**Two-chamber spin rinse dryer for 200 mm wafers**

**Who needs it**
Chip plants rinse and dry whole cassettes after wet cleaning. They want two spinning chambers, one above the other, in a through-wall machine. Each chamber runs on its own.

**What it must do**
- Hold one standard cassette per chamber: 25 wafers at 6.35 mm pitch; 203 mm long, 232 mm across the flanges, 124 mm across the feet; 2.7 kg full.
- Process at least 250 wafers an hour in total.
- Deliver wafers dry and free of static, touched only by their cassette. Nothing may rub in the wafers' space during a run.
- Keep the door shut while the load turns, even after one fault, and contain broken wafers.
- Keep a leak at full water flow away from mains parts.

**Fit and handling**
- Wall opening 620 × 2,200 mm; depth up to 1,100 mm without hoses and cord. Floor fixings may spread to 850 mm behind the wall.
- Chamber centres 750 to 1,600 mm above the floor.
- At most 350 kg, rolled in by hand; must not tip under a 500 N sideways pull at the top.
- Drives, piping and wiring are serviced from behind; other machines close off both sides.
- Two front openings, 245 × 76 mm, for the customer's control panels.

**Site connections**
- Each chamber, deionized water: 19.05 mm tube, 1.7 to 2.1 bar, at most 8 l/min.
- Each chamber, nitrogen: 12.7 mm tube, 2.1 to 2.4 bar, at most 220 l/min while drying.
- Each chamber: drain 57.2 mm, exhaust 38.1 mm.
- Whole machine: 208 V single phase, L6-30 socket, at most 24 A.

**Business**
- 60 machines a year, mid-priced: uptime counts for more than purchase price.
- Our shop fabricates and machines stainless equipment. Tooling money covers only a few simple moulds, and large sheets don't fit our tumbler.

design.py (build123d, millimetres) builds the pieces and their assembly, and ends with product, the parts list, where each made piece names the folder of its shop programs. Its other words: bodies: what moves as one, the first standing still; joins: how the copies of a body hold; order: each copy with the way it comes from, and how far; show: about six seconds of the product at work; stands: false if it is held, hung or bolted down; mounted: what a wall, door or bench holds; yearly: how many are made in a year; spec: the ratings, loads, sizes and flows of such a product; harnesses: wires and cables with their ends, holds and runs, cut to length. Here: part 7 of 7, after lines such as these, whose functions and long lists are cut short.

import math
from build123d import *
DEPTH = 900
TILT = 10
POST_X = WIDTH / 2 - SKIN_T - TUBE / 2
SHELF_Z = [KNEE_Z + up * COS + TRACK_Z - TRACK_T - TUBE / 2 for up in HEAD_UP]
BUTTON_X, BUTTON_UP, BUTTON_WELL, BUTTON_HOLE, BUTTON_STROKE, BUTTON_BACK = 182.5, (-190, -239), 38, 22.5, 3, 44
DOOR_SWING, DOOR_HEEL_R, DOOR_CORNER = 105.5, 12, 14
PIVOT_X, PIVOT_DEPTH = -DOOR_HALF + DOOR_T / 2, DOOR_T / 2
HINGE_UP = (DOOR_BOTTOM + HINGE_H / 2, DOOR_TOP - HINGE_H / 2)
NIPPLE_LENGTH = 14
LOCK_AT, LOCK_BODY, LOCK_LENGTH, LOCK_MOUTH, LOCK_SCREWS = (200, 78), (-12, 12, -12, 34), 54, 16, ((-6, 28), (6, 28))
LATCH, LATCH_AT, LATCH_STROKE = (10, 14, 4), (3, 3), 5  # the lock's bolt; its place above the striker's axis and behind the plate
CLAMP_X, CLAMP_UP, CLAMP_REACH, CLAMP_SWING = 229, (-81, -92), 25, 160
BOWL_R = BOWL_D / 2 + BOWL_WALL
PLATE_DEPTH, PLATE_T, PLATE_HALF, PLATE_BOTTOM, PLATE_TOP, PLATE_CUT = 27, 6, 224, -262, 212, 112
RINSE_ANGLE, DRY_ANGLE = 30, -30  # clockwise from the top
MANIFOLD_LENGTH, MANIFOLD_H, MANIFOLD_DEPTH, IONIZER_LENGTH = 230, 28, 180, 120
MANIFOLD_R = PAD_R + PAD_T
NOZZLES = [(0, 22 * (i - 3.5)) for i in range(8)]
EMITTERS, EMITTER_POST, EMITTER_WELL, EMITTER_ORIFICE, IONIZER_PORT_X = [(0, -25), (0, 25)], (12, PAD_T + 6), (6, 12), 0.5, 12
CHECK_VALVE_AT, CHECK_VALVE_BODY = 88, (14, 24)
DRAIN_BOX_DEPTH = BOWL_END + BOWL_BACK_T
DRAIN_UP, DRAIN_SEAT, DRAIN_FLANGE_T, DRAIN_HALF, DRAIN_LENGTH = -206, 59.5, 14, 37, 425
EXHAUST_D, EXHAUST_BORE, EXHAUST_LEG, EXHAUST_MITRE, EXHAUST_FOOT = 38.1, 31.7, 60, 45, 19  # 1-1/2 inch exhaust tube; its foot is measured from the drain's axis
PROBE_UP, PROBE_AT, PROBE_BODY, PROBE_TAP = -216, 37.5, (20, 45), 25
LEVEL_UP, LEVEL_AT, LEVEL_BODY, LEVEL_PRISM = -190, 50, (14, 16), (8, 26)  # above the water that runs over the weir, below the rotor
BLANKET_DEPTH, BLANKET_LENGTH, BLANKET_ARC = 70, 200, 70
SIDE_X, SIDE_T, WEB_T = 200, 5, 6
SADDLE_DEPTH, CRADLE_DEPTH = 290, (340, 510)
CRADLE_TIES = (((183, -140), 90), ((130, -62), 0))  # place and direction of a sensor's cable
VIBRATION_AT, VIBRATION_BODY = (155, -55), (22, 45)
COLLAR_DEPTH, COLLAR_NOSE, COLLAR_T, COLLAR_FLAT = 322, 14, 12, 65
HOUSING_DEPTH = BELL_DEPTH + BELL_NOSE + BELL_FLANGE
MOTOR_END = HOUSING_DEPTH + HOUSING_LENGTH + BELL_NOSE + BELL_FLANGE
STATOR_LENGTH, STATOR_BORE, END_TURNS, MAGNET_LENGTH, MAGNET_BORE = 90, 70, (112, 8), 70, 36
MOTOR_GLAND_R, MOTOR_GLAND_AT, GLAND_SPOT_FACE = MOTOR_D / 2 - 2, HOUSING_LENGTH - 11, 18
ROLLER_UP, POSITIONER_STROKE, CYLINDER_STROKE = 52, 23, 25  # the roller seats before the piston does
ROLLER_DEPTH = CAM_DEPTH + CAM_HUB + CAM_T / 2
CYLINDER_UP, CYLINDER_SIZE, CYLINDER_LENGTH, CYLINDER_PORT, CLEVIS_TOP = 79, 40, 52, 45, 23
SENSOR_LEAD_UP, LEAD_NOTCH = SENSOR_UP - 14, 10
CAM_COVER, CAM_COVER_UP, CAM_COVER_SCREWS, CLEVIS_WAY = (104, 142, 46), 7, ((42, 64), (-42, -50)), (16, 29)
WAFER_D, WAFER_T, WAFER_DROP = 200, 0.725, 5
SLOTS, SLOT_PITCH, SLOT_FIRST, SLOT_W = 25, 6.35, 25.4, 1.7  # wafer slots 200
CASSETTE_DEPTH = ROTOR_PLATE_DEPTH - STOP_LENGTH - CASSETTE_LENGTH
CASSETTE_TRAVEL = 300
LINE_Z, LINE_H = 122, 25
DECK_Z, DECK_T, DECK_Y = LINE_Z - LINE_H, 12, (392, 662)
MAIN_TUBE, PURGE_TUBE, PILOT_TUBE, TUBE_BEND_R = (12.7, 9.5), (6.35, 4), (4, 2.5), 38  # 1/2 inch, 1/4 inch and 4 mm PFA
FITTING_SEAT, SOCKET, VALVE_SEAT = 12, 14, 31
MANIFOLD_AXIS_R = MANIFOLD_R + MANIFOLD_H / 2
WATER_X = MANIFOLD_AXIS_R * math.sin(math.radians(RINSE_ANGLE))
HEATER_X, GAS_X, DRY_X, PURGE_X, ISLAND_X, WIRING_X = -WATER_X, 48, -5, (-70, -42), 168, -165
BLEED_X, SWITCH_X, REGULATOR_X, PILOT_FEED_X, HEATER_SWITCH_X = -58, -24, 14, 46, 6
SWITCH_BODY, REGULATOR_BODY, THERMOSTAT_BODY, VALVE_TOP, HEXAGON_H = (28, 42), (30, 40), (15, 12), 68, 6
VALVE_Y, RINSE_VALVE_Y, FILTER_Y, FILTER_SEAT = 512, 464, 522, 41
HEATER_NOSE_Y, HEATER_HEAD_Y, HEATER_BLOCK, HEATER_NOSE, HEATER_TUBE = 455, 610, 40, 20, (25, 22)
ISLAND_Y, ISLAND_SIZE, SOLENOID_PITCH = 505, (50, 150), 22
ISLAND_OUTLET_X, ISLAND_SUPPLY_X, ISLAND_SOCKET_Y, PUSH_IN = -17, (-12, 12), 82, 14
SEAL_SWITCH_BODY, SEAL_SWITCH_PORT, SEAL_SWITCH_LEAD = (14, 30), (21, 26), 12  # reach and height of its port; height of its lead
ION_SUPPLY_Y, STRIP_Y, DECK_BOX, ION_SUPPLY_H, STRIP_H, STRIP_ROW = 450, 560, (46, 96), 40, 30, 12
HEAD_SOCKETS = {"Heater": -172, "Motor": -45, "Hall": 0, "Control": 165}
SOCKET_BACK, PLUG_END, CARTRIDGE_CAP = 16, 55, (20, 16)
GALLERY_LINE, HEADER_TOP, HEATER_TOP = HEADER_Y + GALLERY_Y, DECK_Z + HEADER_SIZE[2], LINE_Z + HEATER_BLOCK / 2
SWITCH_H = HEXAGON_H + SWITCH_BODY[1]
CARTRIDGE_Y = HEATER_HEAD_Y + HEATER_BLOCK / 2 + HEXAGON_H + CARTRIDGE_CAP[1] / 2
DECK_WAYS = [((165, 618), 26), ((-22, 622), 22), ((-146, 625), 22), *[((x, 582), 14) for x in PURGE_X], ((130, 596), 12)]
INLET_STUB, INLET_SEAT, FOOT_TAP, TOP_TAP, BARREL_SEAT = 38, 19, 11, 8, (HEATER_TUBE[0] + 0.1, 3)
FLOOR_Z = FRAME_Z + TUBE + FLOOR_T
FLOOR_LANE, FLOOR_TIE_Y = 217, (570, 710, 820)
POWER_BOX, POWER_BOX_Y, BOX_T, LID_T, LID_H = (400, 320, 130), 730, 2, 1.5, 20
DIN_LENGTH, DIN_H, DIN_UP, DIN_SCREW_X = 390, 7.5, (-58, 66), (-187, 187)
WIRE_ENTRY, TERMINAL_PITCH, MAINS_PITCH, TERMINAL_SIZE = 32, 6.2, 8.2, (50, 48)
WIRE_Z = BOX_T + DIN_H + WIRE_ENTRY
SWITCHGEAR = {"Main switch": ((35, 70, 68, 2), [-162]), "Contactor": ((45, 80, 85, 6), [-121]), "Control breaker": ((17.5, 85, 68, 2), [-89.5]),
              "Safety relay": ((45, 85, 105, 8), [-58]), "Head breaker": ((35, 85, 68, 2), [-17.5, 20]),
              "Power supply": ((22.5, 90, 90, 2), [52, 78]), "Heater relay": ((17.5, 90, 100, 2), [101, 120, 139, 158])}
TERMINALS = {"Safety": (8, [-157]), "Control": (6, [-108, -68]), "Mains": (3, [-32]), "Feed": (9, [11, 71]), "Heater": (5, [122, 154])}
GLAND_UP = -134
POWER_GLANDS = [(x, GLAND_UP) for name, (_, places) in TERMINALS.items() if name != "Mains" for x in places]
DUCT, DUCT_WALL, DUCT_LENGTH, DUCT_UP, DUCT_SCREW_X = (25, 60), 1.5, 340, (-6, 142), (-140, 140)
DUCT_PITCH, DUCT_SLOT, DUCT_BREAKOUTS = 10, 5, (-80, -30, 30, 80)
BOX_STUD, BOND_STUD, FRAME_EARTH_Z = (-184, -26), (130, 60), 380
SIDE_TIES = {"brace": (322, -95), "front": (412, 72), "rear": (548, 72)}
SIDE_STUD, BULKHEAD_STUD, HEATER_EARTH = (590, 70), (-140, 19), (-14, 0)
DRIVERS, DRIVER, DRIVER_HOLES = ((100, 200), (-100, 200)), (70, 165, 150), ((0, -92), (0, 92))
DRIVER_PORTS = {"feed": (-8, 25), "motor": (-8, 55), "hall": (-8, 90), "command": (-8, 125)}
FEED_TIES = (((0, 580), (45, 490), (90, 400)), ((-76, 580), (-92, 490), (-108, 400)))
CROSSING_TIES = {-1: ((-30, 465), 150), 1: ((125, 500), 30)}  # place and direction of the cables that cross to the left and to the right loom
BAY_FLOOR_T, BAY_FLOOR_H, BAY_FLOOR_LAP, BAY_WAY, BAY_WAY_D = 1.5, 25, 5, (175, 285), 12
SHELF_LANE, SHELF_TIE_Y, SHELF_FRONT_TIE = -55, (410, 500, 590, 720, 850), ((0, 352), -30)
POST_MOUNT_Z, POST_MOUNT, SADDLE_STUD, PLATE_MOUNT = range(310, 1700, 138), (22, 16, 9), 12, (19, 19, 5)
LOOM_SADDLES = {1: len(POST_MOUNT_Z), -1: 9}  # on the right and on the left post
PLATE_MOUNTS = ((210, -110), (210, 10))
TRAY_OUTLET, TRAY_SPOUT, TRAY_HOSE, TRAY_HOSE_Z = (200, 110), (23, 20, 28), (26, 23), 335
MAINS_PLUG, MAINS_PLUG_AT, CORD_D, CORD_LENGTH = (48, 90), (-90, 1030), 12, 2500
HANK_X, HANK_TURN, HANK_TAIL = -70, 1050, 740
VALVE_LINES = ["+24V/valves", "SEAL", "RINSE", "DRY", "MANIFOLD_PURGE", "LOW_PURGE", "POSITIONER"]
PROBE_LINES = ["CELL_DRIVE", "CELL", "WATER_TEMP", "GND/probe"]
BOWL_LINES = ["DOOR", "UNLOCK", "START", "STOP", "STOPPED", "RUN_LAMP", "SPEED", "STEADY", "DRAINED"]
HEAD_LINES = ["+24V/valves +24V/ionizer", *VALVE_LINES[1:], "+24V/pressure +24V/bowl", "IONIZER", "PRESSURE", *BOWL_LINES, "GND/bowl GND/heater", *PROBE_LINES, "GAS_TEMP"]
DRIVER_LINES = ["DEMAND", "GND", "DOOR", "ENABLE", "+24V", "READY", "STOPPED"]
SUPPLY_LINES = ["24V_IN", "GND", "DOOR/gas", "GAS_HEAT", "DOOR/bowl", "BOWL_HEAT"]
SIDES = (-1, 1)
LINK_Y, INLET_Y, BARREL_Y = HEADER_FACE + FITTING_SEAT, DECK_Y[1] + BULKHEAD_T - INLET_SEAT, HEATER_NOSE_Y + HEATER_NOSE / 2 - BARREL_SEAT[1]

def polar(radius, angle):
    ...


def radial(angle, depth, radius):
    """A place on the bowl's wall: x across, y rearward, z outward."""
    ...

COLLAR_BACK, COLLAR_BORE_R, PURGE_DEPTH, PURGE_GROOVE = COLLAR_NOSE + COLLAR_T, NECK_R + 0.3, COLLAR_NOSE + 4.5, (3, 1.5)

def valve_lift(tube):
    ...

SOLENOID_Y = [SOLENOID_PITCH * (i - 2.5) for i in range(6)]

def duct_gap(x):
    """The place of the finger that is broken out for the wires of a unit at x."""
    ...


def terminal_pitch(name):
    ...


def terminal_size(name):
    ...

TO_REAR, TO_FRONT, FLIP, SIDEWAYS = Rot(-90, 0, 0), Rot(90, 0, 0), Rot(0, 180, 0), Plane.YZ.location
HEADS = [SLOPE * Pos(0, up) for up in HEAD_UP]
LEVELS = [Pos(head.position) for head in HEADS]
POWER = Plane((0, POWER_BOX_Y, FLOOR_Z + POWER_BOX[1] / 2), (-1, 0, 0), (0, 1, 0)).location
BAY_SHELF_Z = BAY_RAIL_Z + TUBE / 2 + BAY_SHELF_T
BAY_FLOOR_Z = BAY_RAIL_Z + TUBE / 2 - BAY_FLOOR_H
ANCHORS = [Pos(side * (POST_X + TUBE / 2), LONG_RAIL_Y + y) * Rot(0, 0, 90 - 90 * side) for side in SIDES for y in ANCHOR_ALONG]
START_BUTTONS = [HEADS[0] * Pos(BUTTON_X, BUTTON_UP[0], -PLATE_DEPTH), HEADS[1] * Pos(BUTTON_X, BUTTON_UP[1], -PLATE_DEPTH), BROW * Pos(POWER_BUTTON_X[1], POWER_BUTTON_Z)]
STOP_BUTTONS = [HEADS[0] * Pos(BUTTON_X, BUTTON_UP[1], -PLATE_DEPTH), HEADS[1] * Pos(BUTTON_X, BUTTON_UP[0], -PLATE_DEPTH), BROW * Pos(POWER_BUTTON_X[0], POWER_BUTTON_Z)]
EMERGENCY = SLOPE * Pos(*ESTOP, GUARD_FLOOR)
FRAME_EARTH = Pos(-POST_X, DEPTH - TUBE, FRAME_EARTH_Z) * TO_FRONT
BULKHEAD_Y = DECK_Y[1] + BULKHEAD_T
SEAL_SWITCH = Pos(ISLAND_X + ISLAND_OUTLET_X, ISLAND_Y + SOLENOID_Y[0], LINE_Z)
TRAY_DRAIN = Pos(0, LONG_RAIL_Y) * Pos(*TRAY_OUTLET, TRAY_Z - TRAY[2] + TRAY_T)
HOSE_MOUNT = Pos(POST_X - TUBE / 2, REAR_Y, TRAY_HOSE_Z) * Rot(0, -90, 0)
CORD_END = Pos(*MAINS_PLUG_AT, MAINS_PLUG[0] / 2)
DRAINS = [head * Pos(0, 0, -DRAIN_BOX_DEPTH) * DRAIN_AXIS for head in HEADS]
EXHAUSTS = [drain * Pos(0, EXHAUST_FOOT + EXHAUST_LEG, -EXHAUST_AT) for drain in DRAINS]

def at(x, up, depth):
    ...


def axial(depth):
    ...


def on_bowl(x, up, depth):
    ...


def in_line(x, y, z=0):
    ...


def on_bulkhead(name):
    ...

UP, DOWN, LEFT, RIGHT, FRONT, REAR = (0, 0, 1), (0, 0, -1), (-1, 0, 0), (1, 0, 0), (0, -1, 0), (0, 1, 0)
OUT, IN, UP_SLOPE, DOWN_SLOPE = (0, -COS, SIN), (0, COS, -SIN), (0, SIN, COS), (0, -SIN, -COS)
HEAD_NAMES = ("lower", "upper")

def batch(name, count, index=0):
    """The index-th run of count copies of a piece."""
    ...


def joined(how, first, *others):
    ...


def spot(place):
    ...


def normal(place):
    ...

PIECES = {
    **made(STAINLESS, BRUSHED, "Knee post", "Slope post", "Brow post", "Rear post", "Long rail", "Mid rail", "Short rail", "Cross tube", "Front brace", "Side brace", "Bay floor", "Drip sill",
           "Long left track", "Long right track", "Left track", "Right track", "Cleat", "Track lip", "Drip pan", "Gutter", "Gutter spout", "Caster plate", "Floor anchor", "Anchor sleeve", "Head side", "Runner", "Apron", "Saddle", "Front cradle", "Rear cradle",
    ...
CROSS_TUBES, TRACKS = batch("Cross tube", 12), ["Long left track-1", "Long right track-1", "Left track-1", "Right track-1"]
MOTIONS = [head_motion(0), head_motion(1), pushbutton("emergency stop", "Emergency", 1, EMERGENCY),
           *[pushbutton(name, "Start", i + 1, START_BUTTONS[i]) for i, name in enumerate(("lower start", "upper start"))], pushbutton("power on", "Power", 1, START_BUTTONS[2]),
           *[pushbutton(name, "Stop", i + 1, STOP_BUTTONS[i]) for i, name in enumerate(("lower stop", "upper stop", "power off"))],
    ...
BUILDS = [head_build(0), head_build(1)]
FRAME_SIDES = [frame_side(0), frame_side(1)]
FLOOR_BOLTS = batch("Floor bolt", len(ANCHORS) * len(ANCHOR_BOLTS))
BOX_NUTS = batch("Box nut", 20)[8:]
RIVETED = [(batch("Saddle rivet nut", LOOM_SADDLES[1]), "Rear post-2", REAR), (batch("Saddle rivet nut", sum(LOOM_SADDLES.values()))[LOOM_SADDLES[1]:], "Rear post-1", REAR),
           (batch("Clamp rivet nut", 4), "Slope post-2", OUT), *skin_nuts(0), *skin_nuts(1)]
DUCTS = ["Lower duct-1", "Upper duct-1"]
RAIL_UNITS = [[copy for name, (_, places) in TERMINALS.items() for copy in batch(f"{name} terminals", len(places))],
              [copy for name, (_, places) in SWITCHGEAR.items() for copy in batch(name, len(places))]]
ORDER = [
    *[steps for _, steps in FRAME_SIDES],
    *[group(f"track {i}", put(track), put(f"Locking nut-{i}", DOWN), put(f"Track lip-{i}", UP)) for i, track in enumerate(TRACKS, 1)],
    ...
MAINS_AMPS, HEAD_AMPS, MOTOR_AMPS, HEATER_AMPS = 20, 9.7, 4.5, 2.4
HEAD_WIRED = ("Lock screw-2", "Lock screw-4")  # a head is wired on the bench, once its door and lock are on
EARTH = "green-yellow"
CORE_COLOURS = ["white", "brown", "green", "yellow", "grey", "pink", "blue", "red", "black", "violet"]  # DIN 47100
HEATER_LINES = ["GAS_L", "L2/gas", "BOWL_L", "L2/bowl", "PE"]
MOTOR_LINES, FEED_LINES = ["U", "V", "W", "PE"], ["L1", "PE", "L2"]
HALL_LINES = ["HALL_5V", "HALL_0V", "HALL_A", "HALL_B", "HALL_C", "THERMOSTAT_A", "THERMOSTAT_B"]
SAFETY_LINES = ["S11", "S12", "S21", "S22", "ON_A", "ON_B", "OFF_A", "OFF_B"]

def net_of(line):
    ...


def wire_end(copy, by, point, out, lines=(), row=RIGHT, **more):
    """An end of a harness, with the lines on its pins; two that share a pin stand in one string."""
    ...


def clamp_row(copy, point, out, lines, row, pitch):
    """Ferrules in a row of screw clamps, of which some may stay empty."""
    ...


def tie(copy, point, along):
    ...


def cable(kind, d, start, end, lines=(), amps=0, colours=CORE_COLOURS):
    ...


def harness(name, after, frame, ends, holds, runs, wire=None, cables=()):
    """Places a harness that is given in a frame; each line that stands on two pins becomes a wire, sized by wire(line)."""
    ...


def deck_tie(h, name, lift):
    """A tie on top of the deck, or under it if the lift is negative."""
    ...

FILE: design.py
def socket_back(h, name, lines):
    """The control socket comes with its wires; the others have solder cups."""
    by, more = ("lead", {}) if name == "Control" else ("solder", {"pitch": round(20 / len(lines), 1)})
    return wire_end(f"{name} socket-{h + 1}", by, (HEAD_SOCKETS[name], BULKHEAD_Y - SOCKET_BACK, LINE_Z), FRONT, lines, **more)


def plug_pair(h, by, point, out, lines, first, second, row=RIGHT):
    """The two halves of an inline plug under the deck, each for its (harness, end); the first half's wires leave toward out."""
    return [{"by": by, "at": point, "out": way, "row": row, "lines": lines, "mates": f"{HEAD_NAMES[h]} {other}.{end}"}
            for way, (other, end) in ((out, second), (tuple(-Vector(out)), first))]

def head_signals(h):
    """From the control socket to the deck's solenoids and sensors, and over a plug pair to the sensors, lock and buttons at the bowl."""
    n, inside = h + 1, SIDE_X - 3.5
    side, brace = f"Head side-{2 * n}", (0, *polar(1, 20))
    ups = BUTTON_UP[::-1] if h else BUTTON_UP
    high, low = ("stop", "start") if h else ("start", "stop")
    sensor_lead = SENSOR_LEAD_UP, MOTOR_END + WEB_T + LEAD_NOTCH / 2
    parted = ["+24V/bowl", *BOWL_LINES, "GND/bowl"]
    upper_half, lower_half = plug_pair(h, "Micro-Fit 2x8", (SIDE_X - 8, 500, 18), UP, parted, ("deck signals", "pair"), ("bowl signals", "pair"), REAR)
    deck_ends = {
        "socket": socket_back(h, "Control", ["" if line in PROBE_LINES else line for line in HEAD_LINES]), "pair": upper_half,
        "island": wire_end(f"Island base-{n}", "D-sub 9", (ISLAND_X + 6, ISLAND_Y + ISLAND_SOCKET_Y, LINE_Z + 6), UP, VALVE_LINES),
        "heater": wire_end(f"Heater cartridge-{n}", "lead", (HEATER_X + CARTRIDGE_CAP[0] / 2, CARTRIDGE_Y, LINE_Z), RIGHT, ["GAS_TEMP", "GND/heater"], REAR),
        "pressure": wire_end(f"Pressure switch-{2 * n}", "flag", (SWITCH_X, GALLERY_LINE, HEADER_TOP + SWITCH_H), UP, ["+24V/pressure", "SUPPLIED"], pitch=10),
        "seal": wire_end(f"Seal switch-{n}", "lead", spot(SEAL_SWITCH * Pos(-SEAL_SWITCH_BODY[0] / 2, 0, SEAL_SWITCH_LEAD)), LEFT, ["SUPPLIED", "PRESSURE"], UP),
        "ionizer": wire_end(f"Ionizer supply-{n}", "JST XH 2", (WIRING_X + DECK_BOX[0] / 2, ION_SUPPLY_Y + 28, DECK_Z + 6), RIGHT, ["+24V/ionizer", "IONIZER"], REAR)}
    deck_holds = {**{f"{name} tie": deck_tie(h, name, 2.5) for name in ("rear", "heater", "middle", "front", "ionizer", "island")},
                  "header": tie(f"Header fitting-{2 * n - 1}", (DRY_X + 14.5, LINK_Y + SOCKET / 2, LINE_Z), REAR), "side top": tie(side, (inside - 1, *SIDE_TIES["rear"]), REAR)}
    deck_runs = [["socket", 115, (172, 625, 175), "island"], ["socket", 105, (140, 634, 112), "rear tie", 150, "heater tie", 44, "heater"],
                 ["rear tie", 105, (32, 630, 100), "middle tie", 110, "front tie", 92, (0, 462, 101), "ionizer tie", 84, "ionizer"],
                 ["front tie", 48, "header", 130, (10, 436, 150), (-2, 430, 198), "pressure"], ["rear tie", 130, (105, 625, 100), (118, 580, 100), "island tie", 115, (134, 480, 120), "seal"],
                 {"via": ["socket", 140, (165, 620, 90), "side top", 76, "pair"], "cover": "spiral"}]
    ends = {
        "pair": {**lower_half, "lines": [*parted[:-1], "GND/speed GND/level"]},
        "splice": {"by": "splice", "at": (inside - 1, 468, -116), "along": (0, *polar(1, 20)), "lines": ["+24V/bowl +24V/door +24V/buttons +24V/speed +24V/vibration +24V/level"]},
        "level": wire_end(f"Level switch-{n}", "lead", on_bowl(DRAIN_HALF + HEXAGON_H + LEVEL_BODY[1], LEVEL_UP, DRAIN_BOX_DEPTH + LEVEL_AT), RIGHT, ["+24V/level", "DRAINED", "GND/level"], REAR),
        "speed": wire_end(f"Speed sensor-{n}", "lead", on_bowl(12, *sensor_lead), RIGHT, ["+24V/speed", "SPEED", "GND/speed"], REAR),
        "vibration": wire_end(f"Vibration switch-{n}", "lead", on_bowl(*VIBRATION_AT, CRADLE_DEPTH[0] + WEB_T + HEXAGON_H + VIBRATION_BODY[1]), IN, ["+24V/vibration", "STEADY"]),
        "probe": wire_end(f"Resistivity probe-{n}", "M12 4", on_bowl(DRAIN_HALF + HEXAGON_H + PROBE_BODY[1], PROBE_UP, DRAIN_BOX_DEPTH + PROBE_AT), RIGHT, row=REAR),
        "start": wire_end(f"Start switch-{n}", "solder", on_bowl(BUTTON_X, ups[0], PLATE_DEPTH + BUTTON_BACK), IN, ["+24V/buttons +24V/stop", "START", "RUN_LAMP"], pitch=5),
        "stop": wire_end(f"Stop switch-{n}", "solder", on_bowl(BUTTON_X, ups[1], PLATE_DEPTH + BUTTON_BACK), IN, ["+24V/stop", "STOP"], pitch=7),
        "door": wire_end(f"Door lock-{n}", "lead", on_bowl(LOCK_AT[0] + 8, LOCK_AT[1] + LOCK_BODY[2], PLATE_DEPTH + PLATE_T + 22), DOWN_SLOPE, ["+24V/door", "DOOR", "UNLOCK", "STOPPED"], IN)}
    holds = {"side 1": tie(side, (inside - 0.5, 500, -48), UP), "side 2": tie(side, (inside, 420, -122), REAR),
             "side 3": tie(side, (inside + 0.5, *SIDE_TIES["brace"]), REAR), "side 4": tie(side, (inside + 0.5, 196, -156), brace), "side 5": tie(side, (inside + 0.5, 105, -190), brace),
             **{f"{name} cradle": tie(f"{name.title()} cradle-{n}", on_bowl(*place, depth + WEB_T + 2.3), on_bowl(*polar(1, direction), 0))
                for name, depth, (place, direction) in zip(("front", "rear"), CRADLE_DEPTH, CRADLE_TIES)},
             **{f"plate {i + 1}": tie(f"Plate mount-{2 * h + i + 1}", on_bowl(*place, PLATE_DEPTH + PLATE_T + PLATE_MOUNT[2] + 1.5), UP_SLOPE) for i, place in enumerate(PLATE_MOUNTS)}}
    runs = [{"via": ["pair", 59, "side 1", 83, "splice", 49, "side 2", 105, "side 3", 145, "side 4", 105, "side 5"], "cover": "spiral"},
            ["side 1", 146, (186, 508, -95), (172, 508, -138), "rear cradle"], {"via": ["rear cradle", 135, on_bowl(CAM_COVER[0] / 2, *sensor_lead), "speed"], "cover": "sleeve"},
            ["side 2", 145, "front cradle", 115, "probe"], ["front cradle", 160, "level"],
            ["side 1", 175, (180, 475, -105), "vibration"], ["side 5", 75, high], ["side 5", 105, (188, 65, -230), low],
            ["side 5", 140, (194, 60, -180), "plate 1", 125, "plate 2", 65, "door"]]

    def wire(line):
        return "AWG24 " + "PTFE " * (line in deck_ends["heater"]["lines"]) + {"+24V": "red", "GND": "black"}.get(net_of(line), "blue"), 0.3

    def probe(start, start_lines, end, end_lines):
        cores = [[net_of(line), str(start_lines.index(line) + 1), str(end_lines.index(line) + 1), colour, 0.001] for line, colour in zip(PROBE_LINES, CORE_COLOURS)]
        return [{**cable("4x0.14 screened cable", 4.4, start, end), "cores": cores}]

    return [harness(f"{HEAD_NAMES[h]} deck signals", HEAD_WIRED[h], LEVELS[h], deck_ends, deck_holds, deck_runs, wire, probe("socket", HEAD_LINES, "pair", parted + PROBE_LINES)),
            harness(f"{HEAD_NAMES[h]} bowl signals", HEAD_WIRED[h], LEVELS[h], ends, holds, runs, wire, probe("pair", parted + PROBE_LINES, "probe", PROBE_LINES))]


def strip_row(h, side, lines):
    return clamp_row(f"Terminal strip-{h + 1}", (WIRING_X + side * STRIP_ROW, STRIP_Y, DECK_Z + STRIP_H), UP, lines, REAR, TERMINAL_PITCH)


def heater_harness(h, name, ends, holds, live_runs, earth_runs):
    return harness(f"{HEAD_NAMES[h]} {name}", HEAD_WIRED[h], LEVELS[h], ends, holds, [{"via": run, "cover": "sleeve"} for run in live_runs] + earth_runs,
                   lambda line: (f"1.5 mm2 silicone {EARTH}", 0) if net_of(line) == "PE" else ("1.5 mm2 silicone black", HEATER_AMPS))


def head_heater(h):
    """From the heater socket over the terminal strip to the gas heater and its two cut-outs."""
    n = h + 1
    ends = {
        "socket": socket_back(h, "Heater", HEATER_LINES),
        "strip in": strip_row(h, -1, ["GAS_L", "L2/gas", "BOWL_L", "", "L2/bowl", "", "PE", "PE/bulkhead"]),
        "strip out": strip_row(h, 1, ["GAS_L/switch", "L2/cartridge", "", "", "", "", "PE/heater", ""]),
        "pressure": wire_end(f"Pressure switch-{2 * n - 1}", "flag", (HEATER_X + HEATER_SWITCH_X, HEATER_HEAD_Y, HEATER_TOP + SWITCH_H), UP, ["GAS_L/switch", "GAS_PROVED"], REAR, pitch=10),
        "thermostat": wire_end(f"Heater thermostat-{n}", "spade 4.8", (HEATER_X, HEATER_NOSE_Y, HEATER_TOP + HEXAGON_H + THERMOSTAT_BODY[1]), UP, ["GAS_PROVED", "GAS_SAFE"], pitch=9),
        "cartridge": wire_end(f"Heater cartridge-{n}", "lead", (HEATER_X, CARTRIDGE_Y, LINE_Z + CARTRIDGE_CAP[0] / 2), UP, ["GAS_SAFE", "L2/cartridge"]),
        "heater earth": wire_end(f"Earth screw-{n}", "ring M4", (HEATER_X + HEATER_EARTH[0], HEATER_HEAD_Y, HEATER_TOP), FRONT, ["PE/heater"], UP),
        "bulkhead earth": wire_end(f"Earth stud-{2 * n}", "ring M5", (BULKHEAD_STUD[0], DECK_Y[1], LINE_Z + BULKHEAD_STUD[1]), UP, ["PE/bulkhead"], FRONT)}
    return heater_harness(h, "gas heater", ends, {"fan": {"at": (-135, 560, 185), "along": REAR}},
                          [["socket", 150, (-177, 615, 150), (-177, 580, 175), "strip in"], ["strip out", 70, (-150, 575, 165), "fan"],
                           ["fan", 80, (-122, 598, 205), "pressure"], ["fan", 130, (-115, 480, 195), "thermostat"], ["fan", 130, (-130, 625, 178), "cartridge"]],
                          [["strip in", 150, (-170, 600, 180), "bulkhead earth"], ["fan", 115, (-122, 535, 165), "heater earth"]])


def head_blankets(h):
    """From the terminal strip through the deck to both blankets and to the head frame's earth stud."""
    ends = {"strip": strip_row(h, 1, ["", "", "BOWL_L/right", "BOWL_L/left", "L2/right", "L2/left", "", "PE"]),
            "earth": wire_end(f"Earth stud-{2 * h + 1}", "ring M5", (-SIDE_X, *SIDE_STUD), REAR, ["PE"], RIGHT)}
    holds = {"under": {"at": (-140, 600, 72), "along": REAR}, **{f"{name} tie": deck_tie(h, name, -lift) for name, lift in (("strip", 4.5), ("fork", 4.5), ("left", 4), ("right", 4))}}
    for i, (name, side) in enumerate(zip(("left", "right"), SIDES)):
        patch = on_bowl(side * (BOWL_R + 4), 0, BLANKET_DEPTH + BLANKET_LENGTH)
        ends[f"{name} blanket"] = wire_end(f"Blanket heater-{2 * h + 2 - i}", "lead", patch, IN, [f"BOWL_L/{name}", f"L2/{name}"], UP_SLOPE)
        holds[f"{name} top"] = tie(f"Head side-{2 * h + i + 1}", (side * (SIDE_X - 4), *SIDE_TIES["front"]), REAR)
        holds[f"{name} side"] = tie(f"Head side-{2 * h + i + 1}", (side * (SIDE_X - 4), 364, -10), (0, *polar(1, 66)))
    return heater_harness(h, "blankets", ends, holds,
                          [["strip", 200, (-150, 595, 170), (-146, 625, 110), (-146, 624, 80), "under", 50, "strip tie", 51, "fork tie"],
                           ["fork tie", 125, "left top", 108, "left side", 120, "left blanket"],
                           ["fork tie", 144, (-105, 462, 78), "left tie", 106, "right tie", 140, (170, 446, 75), "right top", 108, "right side", 120, "right blanket"]],
                          [["under", 95, (-175, 630, 62), "earth"]])


def head_motor(h):
    """The motor's leads take their plug housings once they are through the gland; the deck so comes off with its sockets."""
    n, depth = h + 1, HOUSING_DEPTH + MOTOR_GLAND_AT
    power, hall = (plug_pair(h, by, (x, 560, 62), FRONT, lines, ("motor leads", end), ("motor tails", end))
                   for end, by, x, lines in (("power pair", "Mini-Fit 2x2", -18, MOTOR_LINES), ("hall pair", "Micro-Fit 2x4", 8, HALL_LINES)))
    leads = {"stator": wire_end(f"Motor stator-{n}", "lead", on_bowl(0, END_TURNS[0] / 2, depth), UP_SLOPE, MOTOR_LINES + HALL_LINES),
             "power pair": {**power[0], "fitted_in_place": True}, "hall pair": {**hall[0], "fitted_in_place": True}}
    tails = {"power": socket_back(h, "Motor", MOTOR_LINES), "hall": socket_back(h, "Hall", HALL_LINES), "power pair": power[1], "hall pair": hall[1]}
    gland = {"by": f"Motor gland-{n}", "at": on_bowl(0, MOTOR_GLAND_R + 12, depth), "along": UP_SLOPE}
    fork = {"at": (*DECK_WAYS[1][0], DECK_Z - DECK_T), "along": UP}

    def wire(line):
        return (f"AWG16 PTFE {EARTH}", 0) if line == "PE" else ("AWG16 PTFE black", MOTOR_AMPS) if line in MOTOR_LINES else ("AWG26 PTFE white", 0.03)

    return [harness(f"{HEAD_NAMES[h]} motor leads", HEAD_WIRED[h], LEVELS[h], leads, {"gland": gland},
                    [["stator", 28, "gland"], {"via": ["gland", 95, "power pair"], "cover": "sleeve"}, ["gland", 95, "hall pair"]], wire),
            harness(f"{HEAD_NAMES[h]} motor tails", HEAD_WIRED[h], LEVELS[h], tails, {"fork": fork},
                    [{"via": ["power pair", 60, "fork", 60, "power"], "cover": "sleeve"}, ["hall pair", 75, "fork", 60, "hall"]], wire)]


def head_lines(h):
    """The hoses of one head, and the ionizer's high-voltage lead."""
    n = h + 1

    def fitting(copy, point, out):
        return {"on": copy, "by": "fitting", "at": point, "out": out}

    def outlet(line):
        return fitting(f"Island base-{n}", (ISLAND_X + ISLAND_OUTLET_X, ISLAND_Y + SOLENOID_Y[VALVE_LINES.index(line) - 1], LINE_Z + PUSH_IN), UP)

    def supply(i):
        return fitting(f"Island base-{n}", (ISLAND_X + ISLAND_SUPPLY_X[i], ISLAND_Y - ISLAND_SIZE[1] / 2 - PUSH_IN, LINE_Z - LINE_H / 2), FRONT)

    def pilot(copy, x, y):
        return fitting(copy, (x, y, LINE_Z + VALVE_TOP), UP)

    def purge(i):
        return fitting(f"Purge valve-{2 * h + i + 1}", (PURGE_X[i], VALVE_Y + VALVE_SEAT + SOCKET, LINE_Z), REAR)

    def header(i, x):
        return fitting(f"Purge fitting-{4 * h + i}", (x, GALLERY_LINE, HEADER_TOP + FITTING_SEAT + SOCKET), UP)

    def hose(name, tube, start, end, *via, **holds):
        return harness(f"{HEAD_NAMES[h]} {name}", HEAD_WIRED[h], LEVELS[h], {"from": start, "to": end}, holds, [["from", *via, "to"]],
                       cables=[cable(f"PFA hose {tube[0]}x{tube[1]}", tube[0], "from", "to")])

    nipple = HEXAGON_H + NIPPLE_LENGTH
    check = Rot(90 - TILT, 0, 0) * radial(RINSE_ANGLE, MANIFOLD_DEPTH + CHECK_VALVE_AT, MANIFOLD_R + MANIFOLD_H + HEXAGON_H + CHECK_VALVE_BODY[1])
    high_voltage = {"supply": wire_end(f"Ionizer supply-{n}", "lead", (WIRING_X, ION_SUPPLY_Y - DECK_BOX[1] / 2, LINE_Z), FRONT),
                    "emitters": wire_end(f"Ionizer-{n}", "lead", on_bowl(0, MANIFOLD_AXIS_R, MANIFOLD_DEPTH + IONIZER_LENGTH / 2 + 12), IN)}
    return [
        hose("pilot supply", PURGE_TUBE, header(3, PILOT_FEED_X), supply(0), 210, (85, 390, 192), (148, 372, 140)),
        hose("ionizer gas hose", PURGE_TUBE, header(4, BLEED_X), fitting(f"Ionizer-{n}", on_bowl(IONIZER_PORT_X, MANIFOLD_AXIS_R, MANIFOLD_DEPTH + IONIZER_LENGTH / 2 + PUSH_IN), IN),
             180, (-35, 380, 200), (8, 335, 175)),
        hose("seal supply", PILOT_TUBE, fitting(f"Seal regulator-{n}", (REGULATOR_X, GALLERY_LINE, HEADER_TOP + HEXAGON_H + REGULATOR_BODY[1]), UP), supply(1), 275, (50, 385, 205), (172, 365, 145)),
        hose("rinse pilot", PILOT_TUBE, outlet("RINSE"), pilot(f"Process valve-{2 * n - 1}", WATER_X, RINSE_VALVE_Y), 115, (130, 472, 208)),
        hose("dry pilot", PILOT_TUBE, outlet("DRY"), pilot(f"Process valve-{2 * n}", DRY_X, VALVE_Y), 205, (115, 497, 185), (20, 508, 207)),
        hose("manifold purge pilot", PILOT_TUBE, outlet("MANIFOLD_PURGE"), pilot(f"Purge valve-{2 * n}", PURGE_X[1], VALVE_Y), 245, (115, 522, 185), (-18, 524, 207)),
        hose("low purge pilot", PILOT_TUBE, outlet("LOW_PURGE"), pilot(f"Purge valve-{2 * n - 1}", PURGE_X[0], VALVE_Y), 285, (115, 545, 185), (-52, 534, 207)),
        hose("positioner hose", PILOT_TUBE, outlet("POSITIONER"), fitting(f"Cylinder body-{n}", on_bowl(CYLINDER_SIZE / 2 + PUSH_IN, CYLINDER_UP + CYLINDER_PORT, ROLLER_DEPTH), RIGHT),
             112, (140, 578, 160), "deck", 140, (110, 592, 40), deck={"by": f"Hose grommet-{n}", "at": (*DECK_WAYS[-1][0], DECK_Z - DECK_T / 2), "along": UP}),
        hose("door seal hose", PILOT_TUBE, fitting(f"Seal switch-{n}", spot(SEAL_SWITCH * Pos(0, -SEAL_SWITCH_PORT[0], SEAL_SWITCH_PORT[1])), FRONT),
             fitting(f"Gas nipple-{n}", on_bowl(PIVOT_X, HINGE_UP[1], PLATE_DEPTH + nipple), IN),
             310, (135, 398, 152), (60, 378, 140), (-80, 385, 150), "feed", 325, (-170, 270, 140), feed=tie(f"Manifold tube-{2 * n}", on_bowl(HEATER_X, 196, 335), IN)),
        hose("collar purge hose", PURGE_TUBE, purge(0), fitting(f"Purge nipple-{n}", on_bowl(0, COLLAR_FLAT + nipple, COLLAR_DEPTH + PURGE_DEPTH), UP_SLOPE),
             340, (*DECK_WAYS[3][0], DECK_Z - DECK_T), (-68, 540, 50), (-40, 400, 55)),
        hose("manifold purge hose", PURGE_TUBE, purge(1), fitting(f"Check valve-{n}", spot(check), normal(check)),
             185, (*DECK_WAYS[4][0], DECK_Z - DECK_T), (-42, 545, 62), "deck", 335, (20, 410, 62), (70, 368, 110), (110, 355, 175), (138, 330, 203),
             deck=deck_tie(h, "purge", -4)),
        harness(f"{HEAD_NAMES[h]} ionizer lead", HEAD_WIRED[h], LEVELS[h], high_voltage, {}, [["supply", 240, (-120, 365, 160), (-30, 335, 162), "emitters"]],
                cables=[cable("high-voltage coax 10 kV", 4, "supply", "emitters")])]


def box_wiring():
    """Single wires in the two ducts; bridged terminals share each head's supply, and earth terminals bond through their rail."""
    rows = {"Main switch-1": (["L1_ON", "L2_ON"], ["L1_IN", "L2_IN"]),
            "Contactor-1": (["L1_ON", "L1_ON/control", "L2_ON", "L2_ON/control", "COIL_A", "RESET"], ["L1_SAFE/1", "L1_SAFE/2", "L2_SAFE/1", "L2_SAFE/2", "COIL_B", "ON_B"]),
            "Control breaker-1": (["L1_ON/control", "L2_ON/control"], ["CONTROL_L1", "CONTROL_L2"]),
            "Safety relay-1": (["CONTROL_L1", "", "COIL_A", "", "", "COIL_B", "", "CONTROL_L2"], [line.replace("ON_B", "RESET") for line in SAFETY_LINES]),
            "Safety terminals-1": (SAFETY_LINES,), "Mains terminals-1": (["L1_IN", "PE", "L2_IN"],)}
    for n in (1, 2):
        rows |= {f"Head breaker-{n}": ([f"L1_SAFE/{n}", f"L2_SAFE/{n}"], [f"{n}L1", f"{n}L2"]),
                 f"Feed terminals-{n}": ([f"{n}L1", f"{n}L1/supply", f"{n}L1/GAS", f"{n}L1/BOWL", "", f"{n}L2", f"{n}L2/supply", f"{n}L2/GAS", f"{n}L2/BOWL"],),
                 f"Power supply-{n}": ([f"{n}L1/supply", f"{n}L2/supply"], [f"24V_IN/{n}", f"GND/{n}"]),
                 f"Heater terminals-{n}": ([f"GAS_L/{n}", f"{n}L2/GAS", f"BOWL_L/{n}", f"{n}L2/BOWL", ""],),
                 f"Control terminals-{n}": ([f"24V_IN/{n}", f"GND/{n}", f"DOOR/GAS{n}", f"GAS_HEAT/{n}", f"DOOR/BOWL{n}", f"BOWL_HEAT/{n}"],)}
        for i, use in enumerate(("GAS", "BOWL")):
            rows[f"Heater relay-{2 * n - 1 + i}"] = ([f"{n}L1/{use}", f"DOOR/{use}{n}"], [f"{use}_L/{n}", f"{use}_HEAT/{n}"])

    def wire(line):
        if line == "PE":
            return f"4 mm2 {EARTH}", 0
        if line.startswith("L"):
            return ("4 mm2 black", HEAD_AMPS if "SAFE" in line else 0.3) if "/" in line else ("AWG10 600 V black", MAINS_AMPS)
        if line.startswith(("CONTROL", "COIL")):
            return "0.75 mm2 red", 0.3
        if line[1] == "L" or "_L/" in line:
            return ("1.5 mm2 black", HEATER_AMPS) if "/" in line else ("2.5 mm2 black", HEAD_AMPS)
        return "0.5 mm2 blue", 0.7

    ends = {"earth": wire_end("Earth stud-5", "ring M5", (*BOX_STUD, BOX_T), REAR, ["PE"], UP)}
    holds = {f"duct {duct + 1} at {x}": {"at": (x, DUCT_UP[duct], WIRE_Z - 6), "along": RIGHT} for duct in (0, 1) for x in DUCT_BREAKOUTS}
    runs = [{"via": [f"duct {duct + 1} at {a}", b - a + 1, f"duct {duct + 1} at {b}"], "in": DUCTS[duct]} for duct in (0, 1) for a, b in zip(DUCT_BREAKOUTS, DUCT_BREAKOUTS[1:])]
    runs += [{"via": [f"duct 1 at {DUCT_BREAKOUTS[-1]}", 325, *[(184, up, WIRE_Z - 6) for up in DUCT_UP], f"duct 2 at {DUCT_BREAKOUTS[-1]}"], "cover": "ties", "dressed": True},
             ["earth", 125, (-185, -6, 28), f"duct 1 at {DUCT_BREAKOUTS[0]}"]]
    units = [(f"{name}-{i + 1}", 1, x, size) for name, (size, places) in SWITCHGEAR.items() for i, x in enumerate(places)]
    units += [(f"{name} terminals-{i + 1}", 0, x, terminal_size(name)) for name, (_, places) in TERMINALS.items() for i, x in enumerate(places)]
    for copy, rail, x, size in units:
        for side, row, lines in zip((1, -1), ("top", "bottom"), rows[copy]):
            duct, gap = int(rail == side == 1), duct_gap(x)
            along, breakout = min((abs(place - gap), place) for place in DUCT_BREAKOUTS if abs(place - gap) >= 4 * DUCT_PITCH)
            drop = abs(DUCT_UP[duct] - DIN_UP[rail]) - size[1] / 2
            ends[f"{copy} {row}"] = clamp_row(copy, (x, DIN_UP[rail] + side * size[1] / 2, WIRE_Z), (0, side, 0), lines, RIGHT, size[0] / size[3])
            bend = (gap + math.copysign(3, breakout - gap), DUCT_UP[duct] - 3 * side, WIRE_Z)
            runs.append({"via": [f"{copy} {row}", round(drop + along - 8), bend, f"duct {duct + 1} at {breakout}"], "dressed": True})
    return harness("power box wiring", "Duct screw-4", POWER, ends, holds, runs, wire)


def box_exit(name, i):
    """The end of a cable under its terminals, and the gland that grips it."""
    x = TERMINALS[name][1][i]
    end = wire_end(f"{name} terminals-{i + 1}", "ferrule", spot(POWER * Pos(x, DIN_UP[0] - TERMINAL_SIZE[0] / 2, WIRE_Z)), DOWN, row=LEFT, pitch=terminal_pitch(name))
    if name == "Mains":
        return end, {"by": "Mains gland-1", "at": (-x, POWER_BOX_Y + WIRE_Z, FLOOR_Z - 18), "along": UP}
    return end, {"by": f"Gland-{POWER_GLANDS.index((x, GLAND_UP)) + 1}", "at": spot(POWER * Pos(x, GLAND_UP, -14)), "along": REAR}


def driver_port(h, port, by, **more):
    (x, y), (across, z) = DRIVERS[h], DRIVER_PORTS[port]
    return wire_end(f"Motor driver-{h + 1}", by, (x + across, y + DRIVER[1] / 2 + 2, FLOOR_Z + z), REAR, **more)


def head_plug(h, name, by):
    return wire_end(f"{name} socket-{h + 1}", by, spot(LEVELS[h] * on_bulkhead(name) * Pos(0, 0, PLUG_END)), REAR, drawn=f"{name} plug-{h + 1}")


def loom_ties(side, floor_radii, post_radii):
    """The ties of a loom along the floor and up a rear post, from the loom's radius at each."""
    first, (place, direction) = 0 if side > 0 else len(POST_MOUNT_Z), CROSSING_TIES[side]
    return {"crossing": tie("Floor plate-1", (*place, FLOOR_Z + floor_radii[0] - 2.5), (*polar(1, direction), 0)),
            **{f"floor {i + 1}": tie("Floor plate-1", (side * FLOOR_LANE, y, FLOOR_Z + r), REAR) for i, (y, r) in enumerate(zip(FLOOR_TIE_Y, floor_radii))},
            **{f"post {i + 1}": tie(f"Post mount-{first + i + 1}", (side * POST_X, DEPTH + POST_MOUNT[2] + r, z), UP) for i, (z, r) in enumerate(zip(POST_MOUNT_Z, post_radii))}}


def loom_trunk(side):
    """The run from the first tie on the floor to the last saddle."""
    rises = [step for i in range(1, LOOM_SADDLES[side]) for step in (POST_MOUNT_Z.step + 0.3, f"post {i + 1}")]
    return ["floor 1", 141, "floor 2", 111, "floor 3", 245, (side * 218, 915, 185), "post 1", *rises]


def power_loom():
    """Motor, Hall and heater cables, up the left rear post to both heads."""
    ends, holds, cables = {}, loom_ties(-1, (9, 12, 12), [12] * 5 + [8.5] * 4), []
    runs = [{"via": loom_trunk(-1), "cover": "braid"}, ["crossing", 240, "floor 1"]]
    for h, (floor, post) in enumerate((("crossing", "post 5"), ("floor 1", "post 9"))):
        head = HEAD_NAMES[h]
        ends[f"{head} heater terminals"], holds[f"{head} gland"] = box_exit("Heater", h)
        ends |= {f"{head} heater": head_plug(h, "Heater", "M23 5"), f"{head} motor": head_plug(h, "Motor", "M23 4"), f"{head} hall": head_plug(h, "Hall", "M23 9"),
                 f"{head} driver motor": driver_port(h, "motor", "pluggable 5.08 4"), f"{head} driver hall": driver_port(h, "hall", "D-sub 15")}
        runs += [[f"{head} heater terminals", 82, f"{head} gland", (185, 130)[h], (-180, 650 + 20 * h, 168), "floor 2"],
                 [f"{head} driver motor", (225, 315)[h], floor], [f"{head} driver hall", (225, 305)[h], floor],
                 *[[post, lengths[h], f"{head} {plug}"] for plug, lengths in (("heater", (252, 215)), ("motor", (340, 315)), ("hall", (385, 362)))]]
        cables += [cable("5x1.5 cable", 8.8, f"{head} heater terminals", f"{head} heater", HEATER_LINES, HEATER_AMPS, ["black"]),
                   cable("4x1.0 screened cable", 7.5, f"{head} driver motor", f"{head} motor", MOTOR_LINES, MOTOR_AMPS, ["black"]),
                   cable("7x0.25 screened cable", 6.4, f"{head} driver hall", f"{head} hall", HALL_LINES, 0.03)]
    return harness("power loom", "Control plug-2", Location(), ends, holds, runs, cables=cables)


def signal_loom():
    """From the controllers and the front buttons over the shelf and down the right rear post."""
    ends, holds = {}, loom_ties(1, (6.5, 10.5, 10.5), [10.5] * 4 + [12] * 6 + [14])
    holds |= {f"shelf {i + 1}": tie("Bay shelf-1", (SHELF_LANE, y, BAY_SHELF_Z + r), REAR) for i, (y, r) in enumerate(zip(SHELF_TIE_Y, (4.5, 4.5, 10.5, 10.5, 14)))}
    holds["shelf front"] = tie("Bay shelf-1", (*SHELF_FRONT_TIE[0], BAY_SHELF_Z + 4.5), (*polar(1, SHELF_FRONT_TIE[1]), 0))
    ends["safety terminals"], holds["safety gland"] = box_exit("Safety", 0)
    ends["jacket"] = {"by": "strip", "at": (100, 312, BAY_SHELF_Z + 8), "along": (*polar(1, -20), 0), "lines": SAFETY_LINES}
    for name, copy, place, lines in (("emergency", "Emergency switch-1", EMERGENCY, SAFETY_LINES[:4]), ("on", "Power switch-1", START_BUTTONS[2], SAFETY_LINES[4:6]),
                                     ("off", "Stop switch-3", STOP_BUTTONS[2], SAFETY_LINES[6:])):
        ends[name] = wire_end(copy, "solder", spot(place * axial(BUTTON_BACK)), normal(place * FLIP), lines, pitch=14 / len(lines))
    runs = [{"via": [*loom_trunk(1), 405, (190, 922, 1750), (20, 925, 1750), "shelf 5", 131, "shelf 4", 131, "shelf 3"], "cover": "braid"},
            ["safety terminals", 82, "safety gland", 135, (186, 665, 166), "floor 2"], ["shelf 3", 91, "shelf 2", 91, "shelf 1", 86, "shelf front", 110, "jacket"],
            *[{"via": ["jacket", *run], "cover": "spiral"} for run in ((225, (*BAY_WAY, BAY_FLOOR_Z), (178, 275, 1640), "emergency"), (190, (175, 285, 1820), "on"), (170, (120, 285, 1820), "off"))]]
    cables = [cable("8x0.5 cable", 7.7, "safety terminals", "jacket", SAFETY_LINES, 0.05)]
    for h, (post, shelf) in enumerate((("post 5", "shelf 3"), ("post 11", "shelf 5"))):
        head = HEAD_NAMES[h]
        ends[f"{head} terminals"], holds[f"{head} gland"] = box_exit("Control", h)
        ends |= {f"{head} head": head_plug(h, "Control", "M23 28"), f"{head} driver": driver_port(h, "command", "D-sub 9"),
                 **{f"{head} {ref}": {"board": f"Controller board-{h + 1}", "ref": ref, "out": LEFT} for ref in ("J1", "J2", "J3")}}
        runs += [[f"{head} terminals", 82, f"{head} gland", (200, 265)[h], (160 - 20 * h, 645 - 20 * h, 166), "floor 2"], [f"{head} driver", *([330], [335, "crossing", 128])[h], "floor 1"],
                 [post, (435, 200)[h], f"{head} head"], [f"{head} J1", (150, 135)[h], shelf], [f"{head} J2", (215, 190)[h], shelf], [f"{head} J3", (160, 140)[h], shelf]]
        cables += [cable("6x0.75 cable", 8.1, f"{head} terminals", f"{head} J1", SUPPLY_LINES, 0.8),
                   cable("25x0.25 screened cable", 10.6, f"{head} J2", f"{head} head", HEAD_LINES, 0.3),
                   cable("7x0.25 screened cable", 6.4, f"{head} J3", f"{head} driver", DRIVER_LINES, 0.15)]
    return harness("signal loom", "Control plug-2", Location(), ends, holds, runs, lambda line: (f"0.5 mm2 {CORE_COLOURS[SAFETY_LINES.index(line)]}", 0.05), cables)


def supply_cables():
    """The mains cord, which is looped up on the frame until the site plugs it in at the wall, the feeds of the two drivers and the frame's earth bond."""
    inlet, gland = box_exit("Mains", 0)
    bond = {"box": wire_end("Earth stud-6", "ring M5", spot(POWER * Pos(POWER_BOX[0] / 2, *BOND_STUD)), REAR, ["PE"], LEFT),
            "frame": wire_end("Frame stud-1", "ring M5", spot(FRAME_EARTH), UP, ["PE"], FRONT)}
    hank = {f"turn {i + 1}": tie(CROSS_TUBES[6], (HANK_X, DEPTH + CORD_D / 2, SHELF_Z[0] - side * CORD_D / 2), LEFT) for i, side in enumerate(SIDES)}
    cord = ["terminals", 90, "gland", CORD_LENGTH - HANK_TURN - HANK_TAIL, (32, 835, 50), (40, 915, 130), (45, 908, 420), "turn 1",
            HANK_TURN, (-195, 912, 400), (-150, 920, 200), (0, 930, 200), (45, 930, 400), "turn 2", HANK_TAIL, (-185, 945, 400), (-195, 1010, 130), "plug"]
    lines = [harness("mains cord", "Mains plug-1", Location(), {"terminals": inlet, "plug": wire_end("Mains plug-1", "mould", spot(CORD_END), LEFT, row=REAR)},
                     {"gland": gland, **{name: {**hold, "after": "Power box lid-1"} for name, hold in hank.items()}}, [cord],
                     cables=[cable("3x4 cable", CORD_D, "plug", "terminals", ["L1_IN", "PE", "L2_IN"], MAINS_AMPS, ["black"])]),
             harness("frame bond", "Mains gland nut-1", Location(), bond, {}, [["box", 110, "frame"]], lambda line: (f"4 mm2 {EARTH}", 0))]
    for h, (head, span) in enumerate(zip(HEAD_NAMES, (108, 94))):
        start, gland = box_exit("Feed", h)
        ties = {f"floor {i + 1}": tie("Floor plate-1", (*place, FLOOR_Z + 4.5), REAR) for i, place in enumerate(FEED_TIES[h])}
        lines.append(harness(f"{head} driver feed", "Mains gland nut-1", Location(), {"terminals": start, "driver": driver_port(h, "feed", "pluggable 5.08 3")},
                             {"gland": gland, **ties}, [["terminals", 82, "gland", 145, "floor 1", span, "floor 2", span, "floor 3", 108, "driver"]],
                             cables=[cable("3x1.5 cable", 8.2, "terminals", "driver", FEED_LINES, MOTOR_AMPS, ["black"])]))
    return lines

def tray_drain():
    """Leads leaks from the tray past the power box to the floor drain of the service chase; a wire spiral keeps the hose from kinking."""
    held, tail = Vector(spot(HOSE_MOUNT * Pos(0, 0, PLATE_MOUNT[2] + TRAY_HOSE[0] / 2))), 60
    ends = {"spout": {"on": "Tray spout-1", "by": "fitting", "at": spot(TRAY_DRAIN * axial(TRAY_SPOUT[2])), "out": DOWN},
            "site": {"by": "open", "at": held + Vector(REAR) * tail, "out": FRONT}}
    return harness("tray drain", "Control plug-2", Location(), ends, {"post": tie("Plate mount-5", held, REAR)},
                   [["spout", 410, (215, 610, 365), (220, 720, TRAY_HOSE_Z), "post", tail, "site"]], cables=[cable(f"PVC hose {TRAY_HOSE[0]}x{TRAY_HOSE[1]}", TRAY_HOSE[0], "spout", "site")])


# Circuits, one of each for a head unless said otherwise:
#   208 V 20 A single phase, for the machine: plug and cord, main switch, contactor, head breakers; earth to box, frame, drivers, motors and heads
#   208 V 2 A, control breaker, for the machine: safety relay and contactor coil; its 24 V loops run to emergency stop, power on and power off (8 x 0.5);
#       the contactor's mirror contact lies in the power-on loop
#   208 V 13 A, head breaker with 30 mA trip: motor driver 4.5 A (3 x 1.5; from it 4 x 1.0 to the motor socket and 7 x 0.25 to the Hall socket), power supply 0.4 A,
#       one heater relay to pressure switch, thermostat and cartridge 2.4 A, one to both blankets 2.4 A (5 x 1.5 to the heater socket)
#   24 V 1.25 A, power supply to the controller's J1 (6 x 0.75, which also works the heater relays); J3 to the driver: demand, safe stop, enable, ready, standstill (7 x 0.25);
#       J2 to the control socket (25 x 0.25): six solenoids, ionizer supply, the lock's contacts, start and its lamp, stop, speed, vibration, drain level, supply and seal pressure in series,
#       resistivity, gas temperature; the lock's solenoid takes its 24 V from the driver's standstill contact and its 0 V from the controller, so that no single fault draws the bolt
#   5 kV 20 uA, ionizer supply to the emitters (coax). Screens end on the shells of their plugs.
product = {
    "name": "Stacked dual spin rinse dryer",
    "yearly": 60,
    "pieces": PIECES,
    "bodies": {"frame": [], **{name: members for motion in MOTIONS for name, members in motion["bodies"].items()}},
    # Stainless steel is TIG welded, polypropylene hot-gas welded; holders, hooks, blankets and lagging come with their adhesive
    # The screws of motor, positioner and head frame that have no locking washer are set in medium threadlocker, which is not listed
    "joins": [join for joins, _ in FRAME_SIDES + BUILDS for join in joins]
    + [join for nuts, tube, _ in RIVETED for join in joined("crimp", tube, *nuts)]  # each bulges behind the tube's wall as it is set
    + joined("weld", "Drip pan-1", *CROSS_TUBES[7:10]) + joined("weld", "Gutter-1", "Gutter spout-1", CROSS_TUBES[9])
    + joined("weld", "Drip sill-1", CROSS_TUBES[4]) + joined("weld", "Bay floor-1", CROSS_TUBES[10])
    + joined("weld", "Drip tray-1", "Tray spout-1") + joined("glue", "Rear post-2", "Plate mount-5")
    + joined("weld", "Rear post-1", "Frame stud-1") + joined("press", "Power box-1", "Earth stud-5", "Earth stud-6", *BOX_NUTS)
    + joined("clamp", "DIN rail-1", *RAIL_UNITS[0]) + joined("clamp", "DIN rail-2", *RAIL_UNITS[1])
    + joined("glue", "Lower panel-1", "Panel hook-1") + joined("glue", "Upper panel-1", "Panel hook-2", "Label holder-1") + joined("glue", "Control panel-1", "Label holder-2"),
    **{key: [item for motion in MOTIONS for item in motion.get(key, [])] for key in ("joints", "bends", "loops", "stops", "drives", "tools")},
    "stands": False,  # levelled on its feet, then bolted down
    "mounted": batch("Floor anchor", len(ANCHORS)) + FLOOR_BOLTS,
    "order": ORDER,
    "harnesses": [box_wiring(), *supply_cables(), power_loom(), signal_loom(), tray_drain(),
                  *[lines for h in (0, 1) for lines in (*head_signals(h), head_heater(h), head_blankets(h), *head_motor(h), *head_lines(h))]],
    "show": [
        {"move": {"lower clamp": CLAMP_SWING, "lower lock": LATCH_STROKE, "upper rinse valve": valve_lift(MAIN_TUBE), "upper rotor": 90}, "seconds": 0.5},
        {"move": {"lower door": DOOR_SWING, "upper rotor": 270}, "seconds": 1},
        {"move": {"lower cassette": CASSETTE_TRAVEL, "upper rotor": 450}, "seconds": 0.9},
        {"move": {"lower cassette": 0, "upper rotor": 630}, "seconds": 0.9},
        {"move": {"lower door": 0, "upper rinse valve": 0, "upper dry valve": valve_lift(MAIN_TUBE), "upper rotor": 810}, "seconds": 1},
        {"move": {"lower clamp": 0, "lower lock": 0, "upper rotor": 900}, "seconds": 0.5},
        {"move": {"lower rinse valve": valve_lift(MAIN_TUBE), "lower rotor": 180, "upper rotor": 1080}, "seconds": 0.8},
        {"move": {"lower rinse valve": 0, "lower dry valve": valve_lift(MAIN_TUBE), "lower rotor": 720, "upper rotor": 1440}, "seconds": 1},
        {"move": {"lower dry valve": 0, "upper dry valve": 0, "lower positioner": POSITIONER_STROKE, "upper positioner": POSITIONER_STROKE}, "seconds": 0.4}],
    "spec": {
        "grams": 290000,
        "volts": 208, "watts": 3600, "rpm": 2000, "wafer": WAFER_D, "bar": 2.4, "range_c": [20, 80], "meets": ["DI water", "N2"],
        "wetted": [copy for name in ("Bowl shell", "Bowl back", "Trough", "Rotor plate", "Rotor ring", "Rotor hoop", "Hub", "Seal collar", "Door plug", "Window", "Rinse manifold", "Drain box") for copy in batch(name, 2)],
        "hot": {**dict.fromkeys(batch("Blanket heater", 4) + batch("Heater lagging", 4), 60),
                **dict.fromkeys(batch("Heater cartridge", 2), 150), **dict.fromkeys(batch("Heater fitting", 4), 80)},
        "flows": [
            {"of": medium, "bar": bar, "in": spot(LEVELS[h] * in_line(x, DECK_Y[1] + 30)), "out": spot(HEADS[h] * radial(angle, MANIFOLD_DEPTH + NOZZLES[0][1], MANIFOLD_R)),
             "open": {f"{name} {valve} valve": valve_lift(MAIN_TUBE)}, "shut": {f"{name} {valve} valve": 0}}
            for h, name in enumerate(HEAD_NAMES) for medium, bar, x, angle, valve in (("water", 2.1, WATER_X, RINSE_ANGLE, "rinse"), ("nitrogen", 2.4, GAS_X, DRY_ANGLE, "dry"))],
        "mates": [mate for i, origin in enumerate(LEVELS, 1) for mate in (
            [f"Cassette-{i}", "wafer slots 200", spot(HEADS[i - 1] * at(0, -WAFER_DROP, CASSETTE_DEPTH + SLOT_FIRST)), IN],
            [f"Water inlet-{i}", "weld end 19.05", spot(origin * in_line(WATER_X, BULKHEAD_Y + INLET_STUB)), REAR],
            [f"Gas inlet-{i}", "weld end 12.7", spot(origin * in_line(GAS_X, BULKHEAD_Y + INLET_STUB)), REAR],
            [f"Drain pipe-{i}", "hose stub 57.2", spot(DRAINS[i - 1] * axial(DRAIN_LENGTH)), normal(DRAINS[i - 1] * FLIP)],
            [f"Exhaust stub-{2 * i}", "hose stub 38.1", spot(EXHAUSTS[i - 1] * axial(EXHAUST_LEG)), normal(DRAINS[i - 1] * FLIP)])],
    },
}
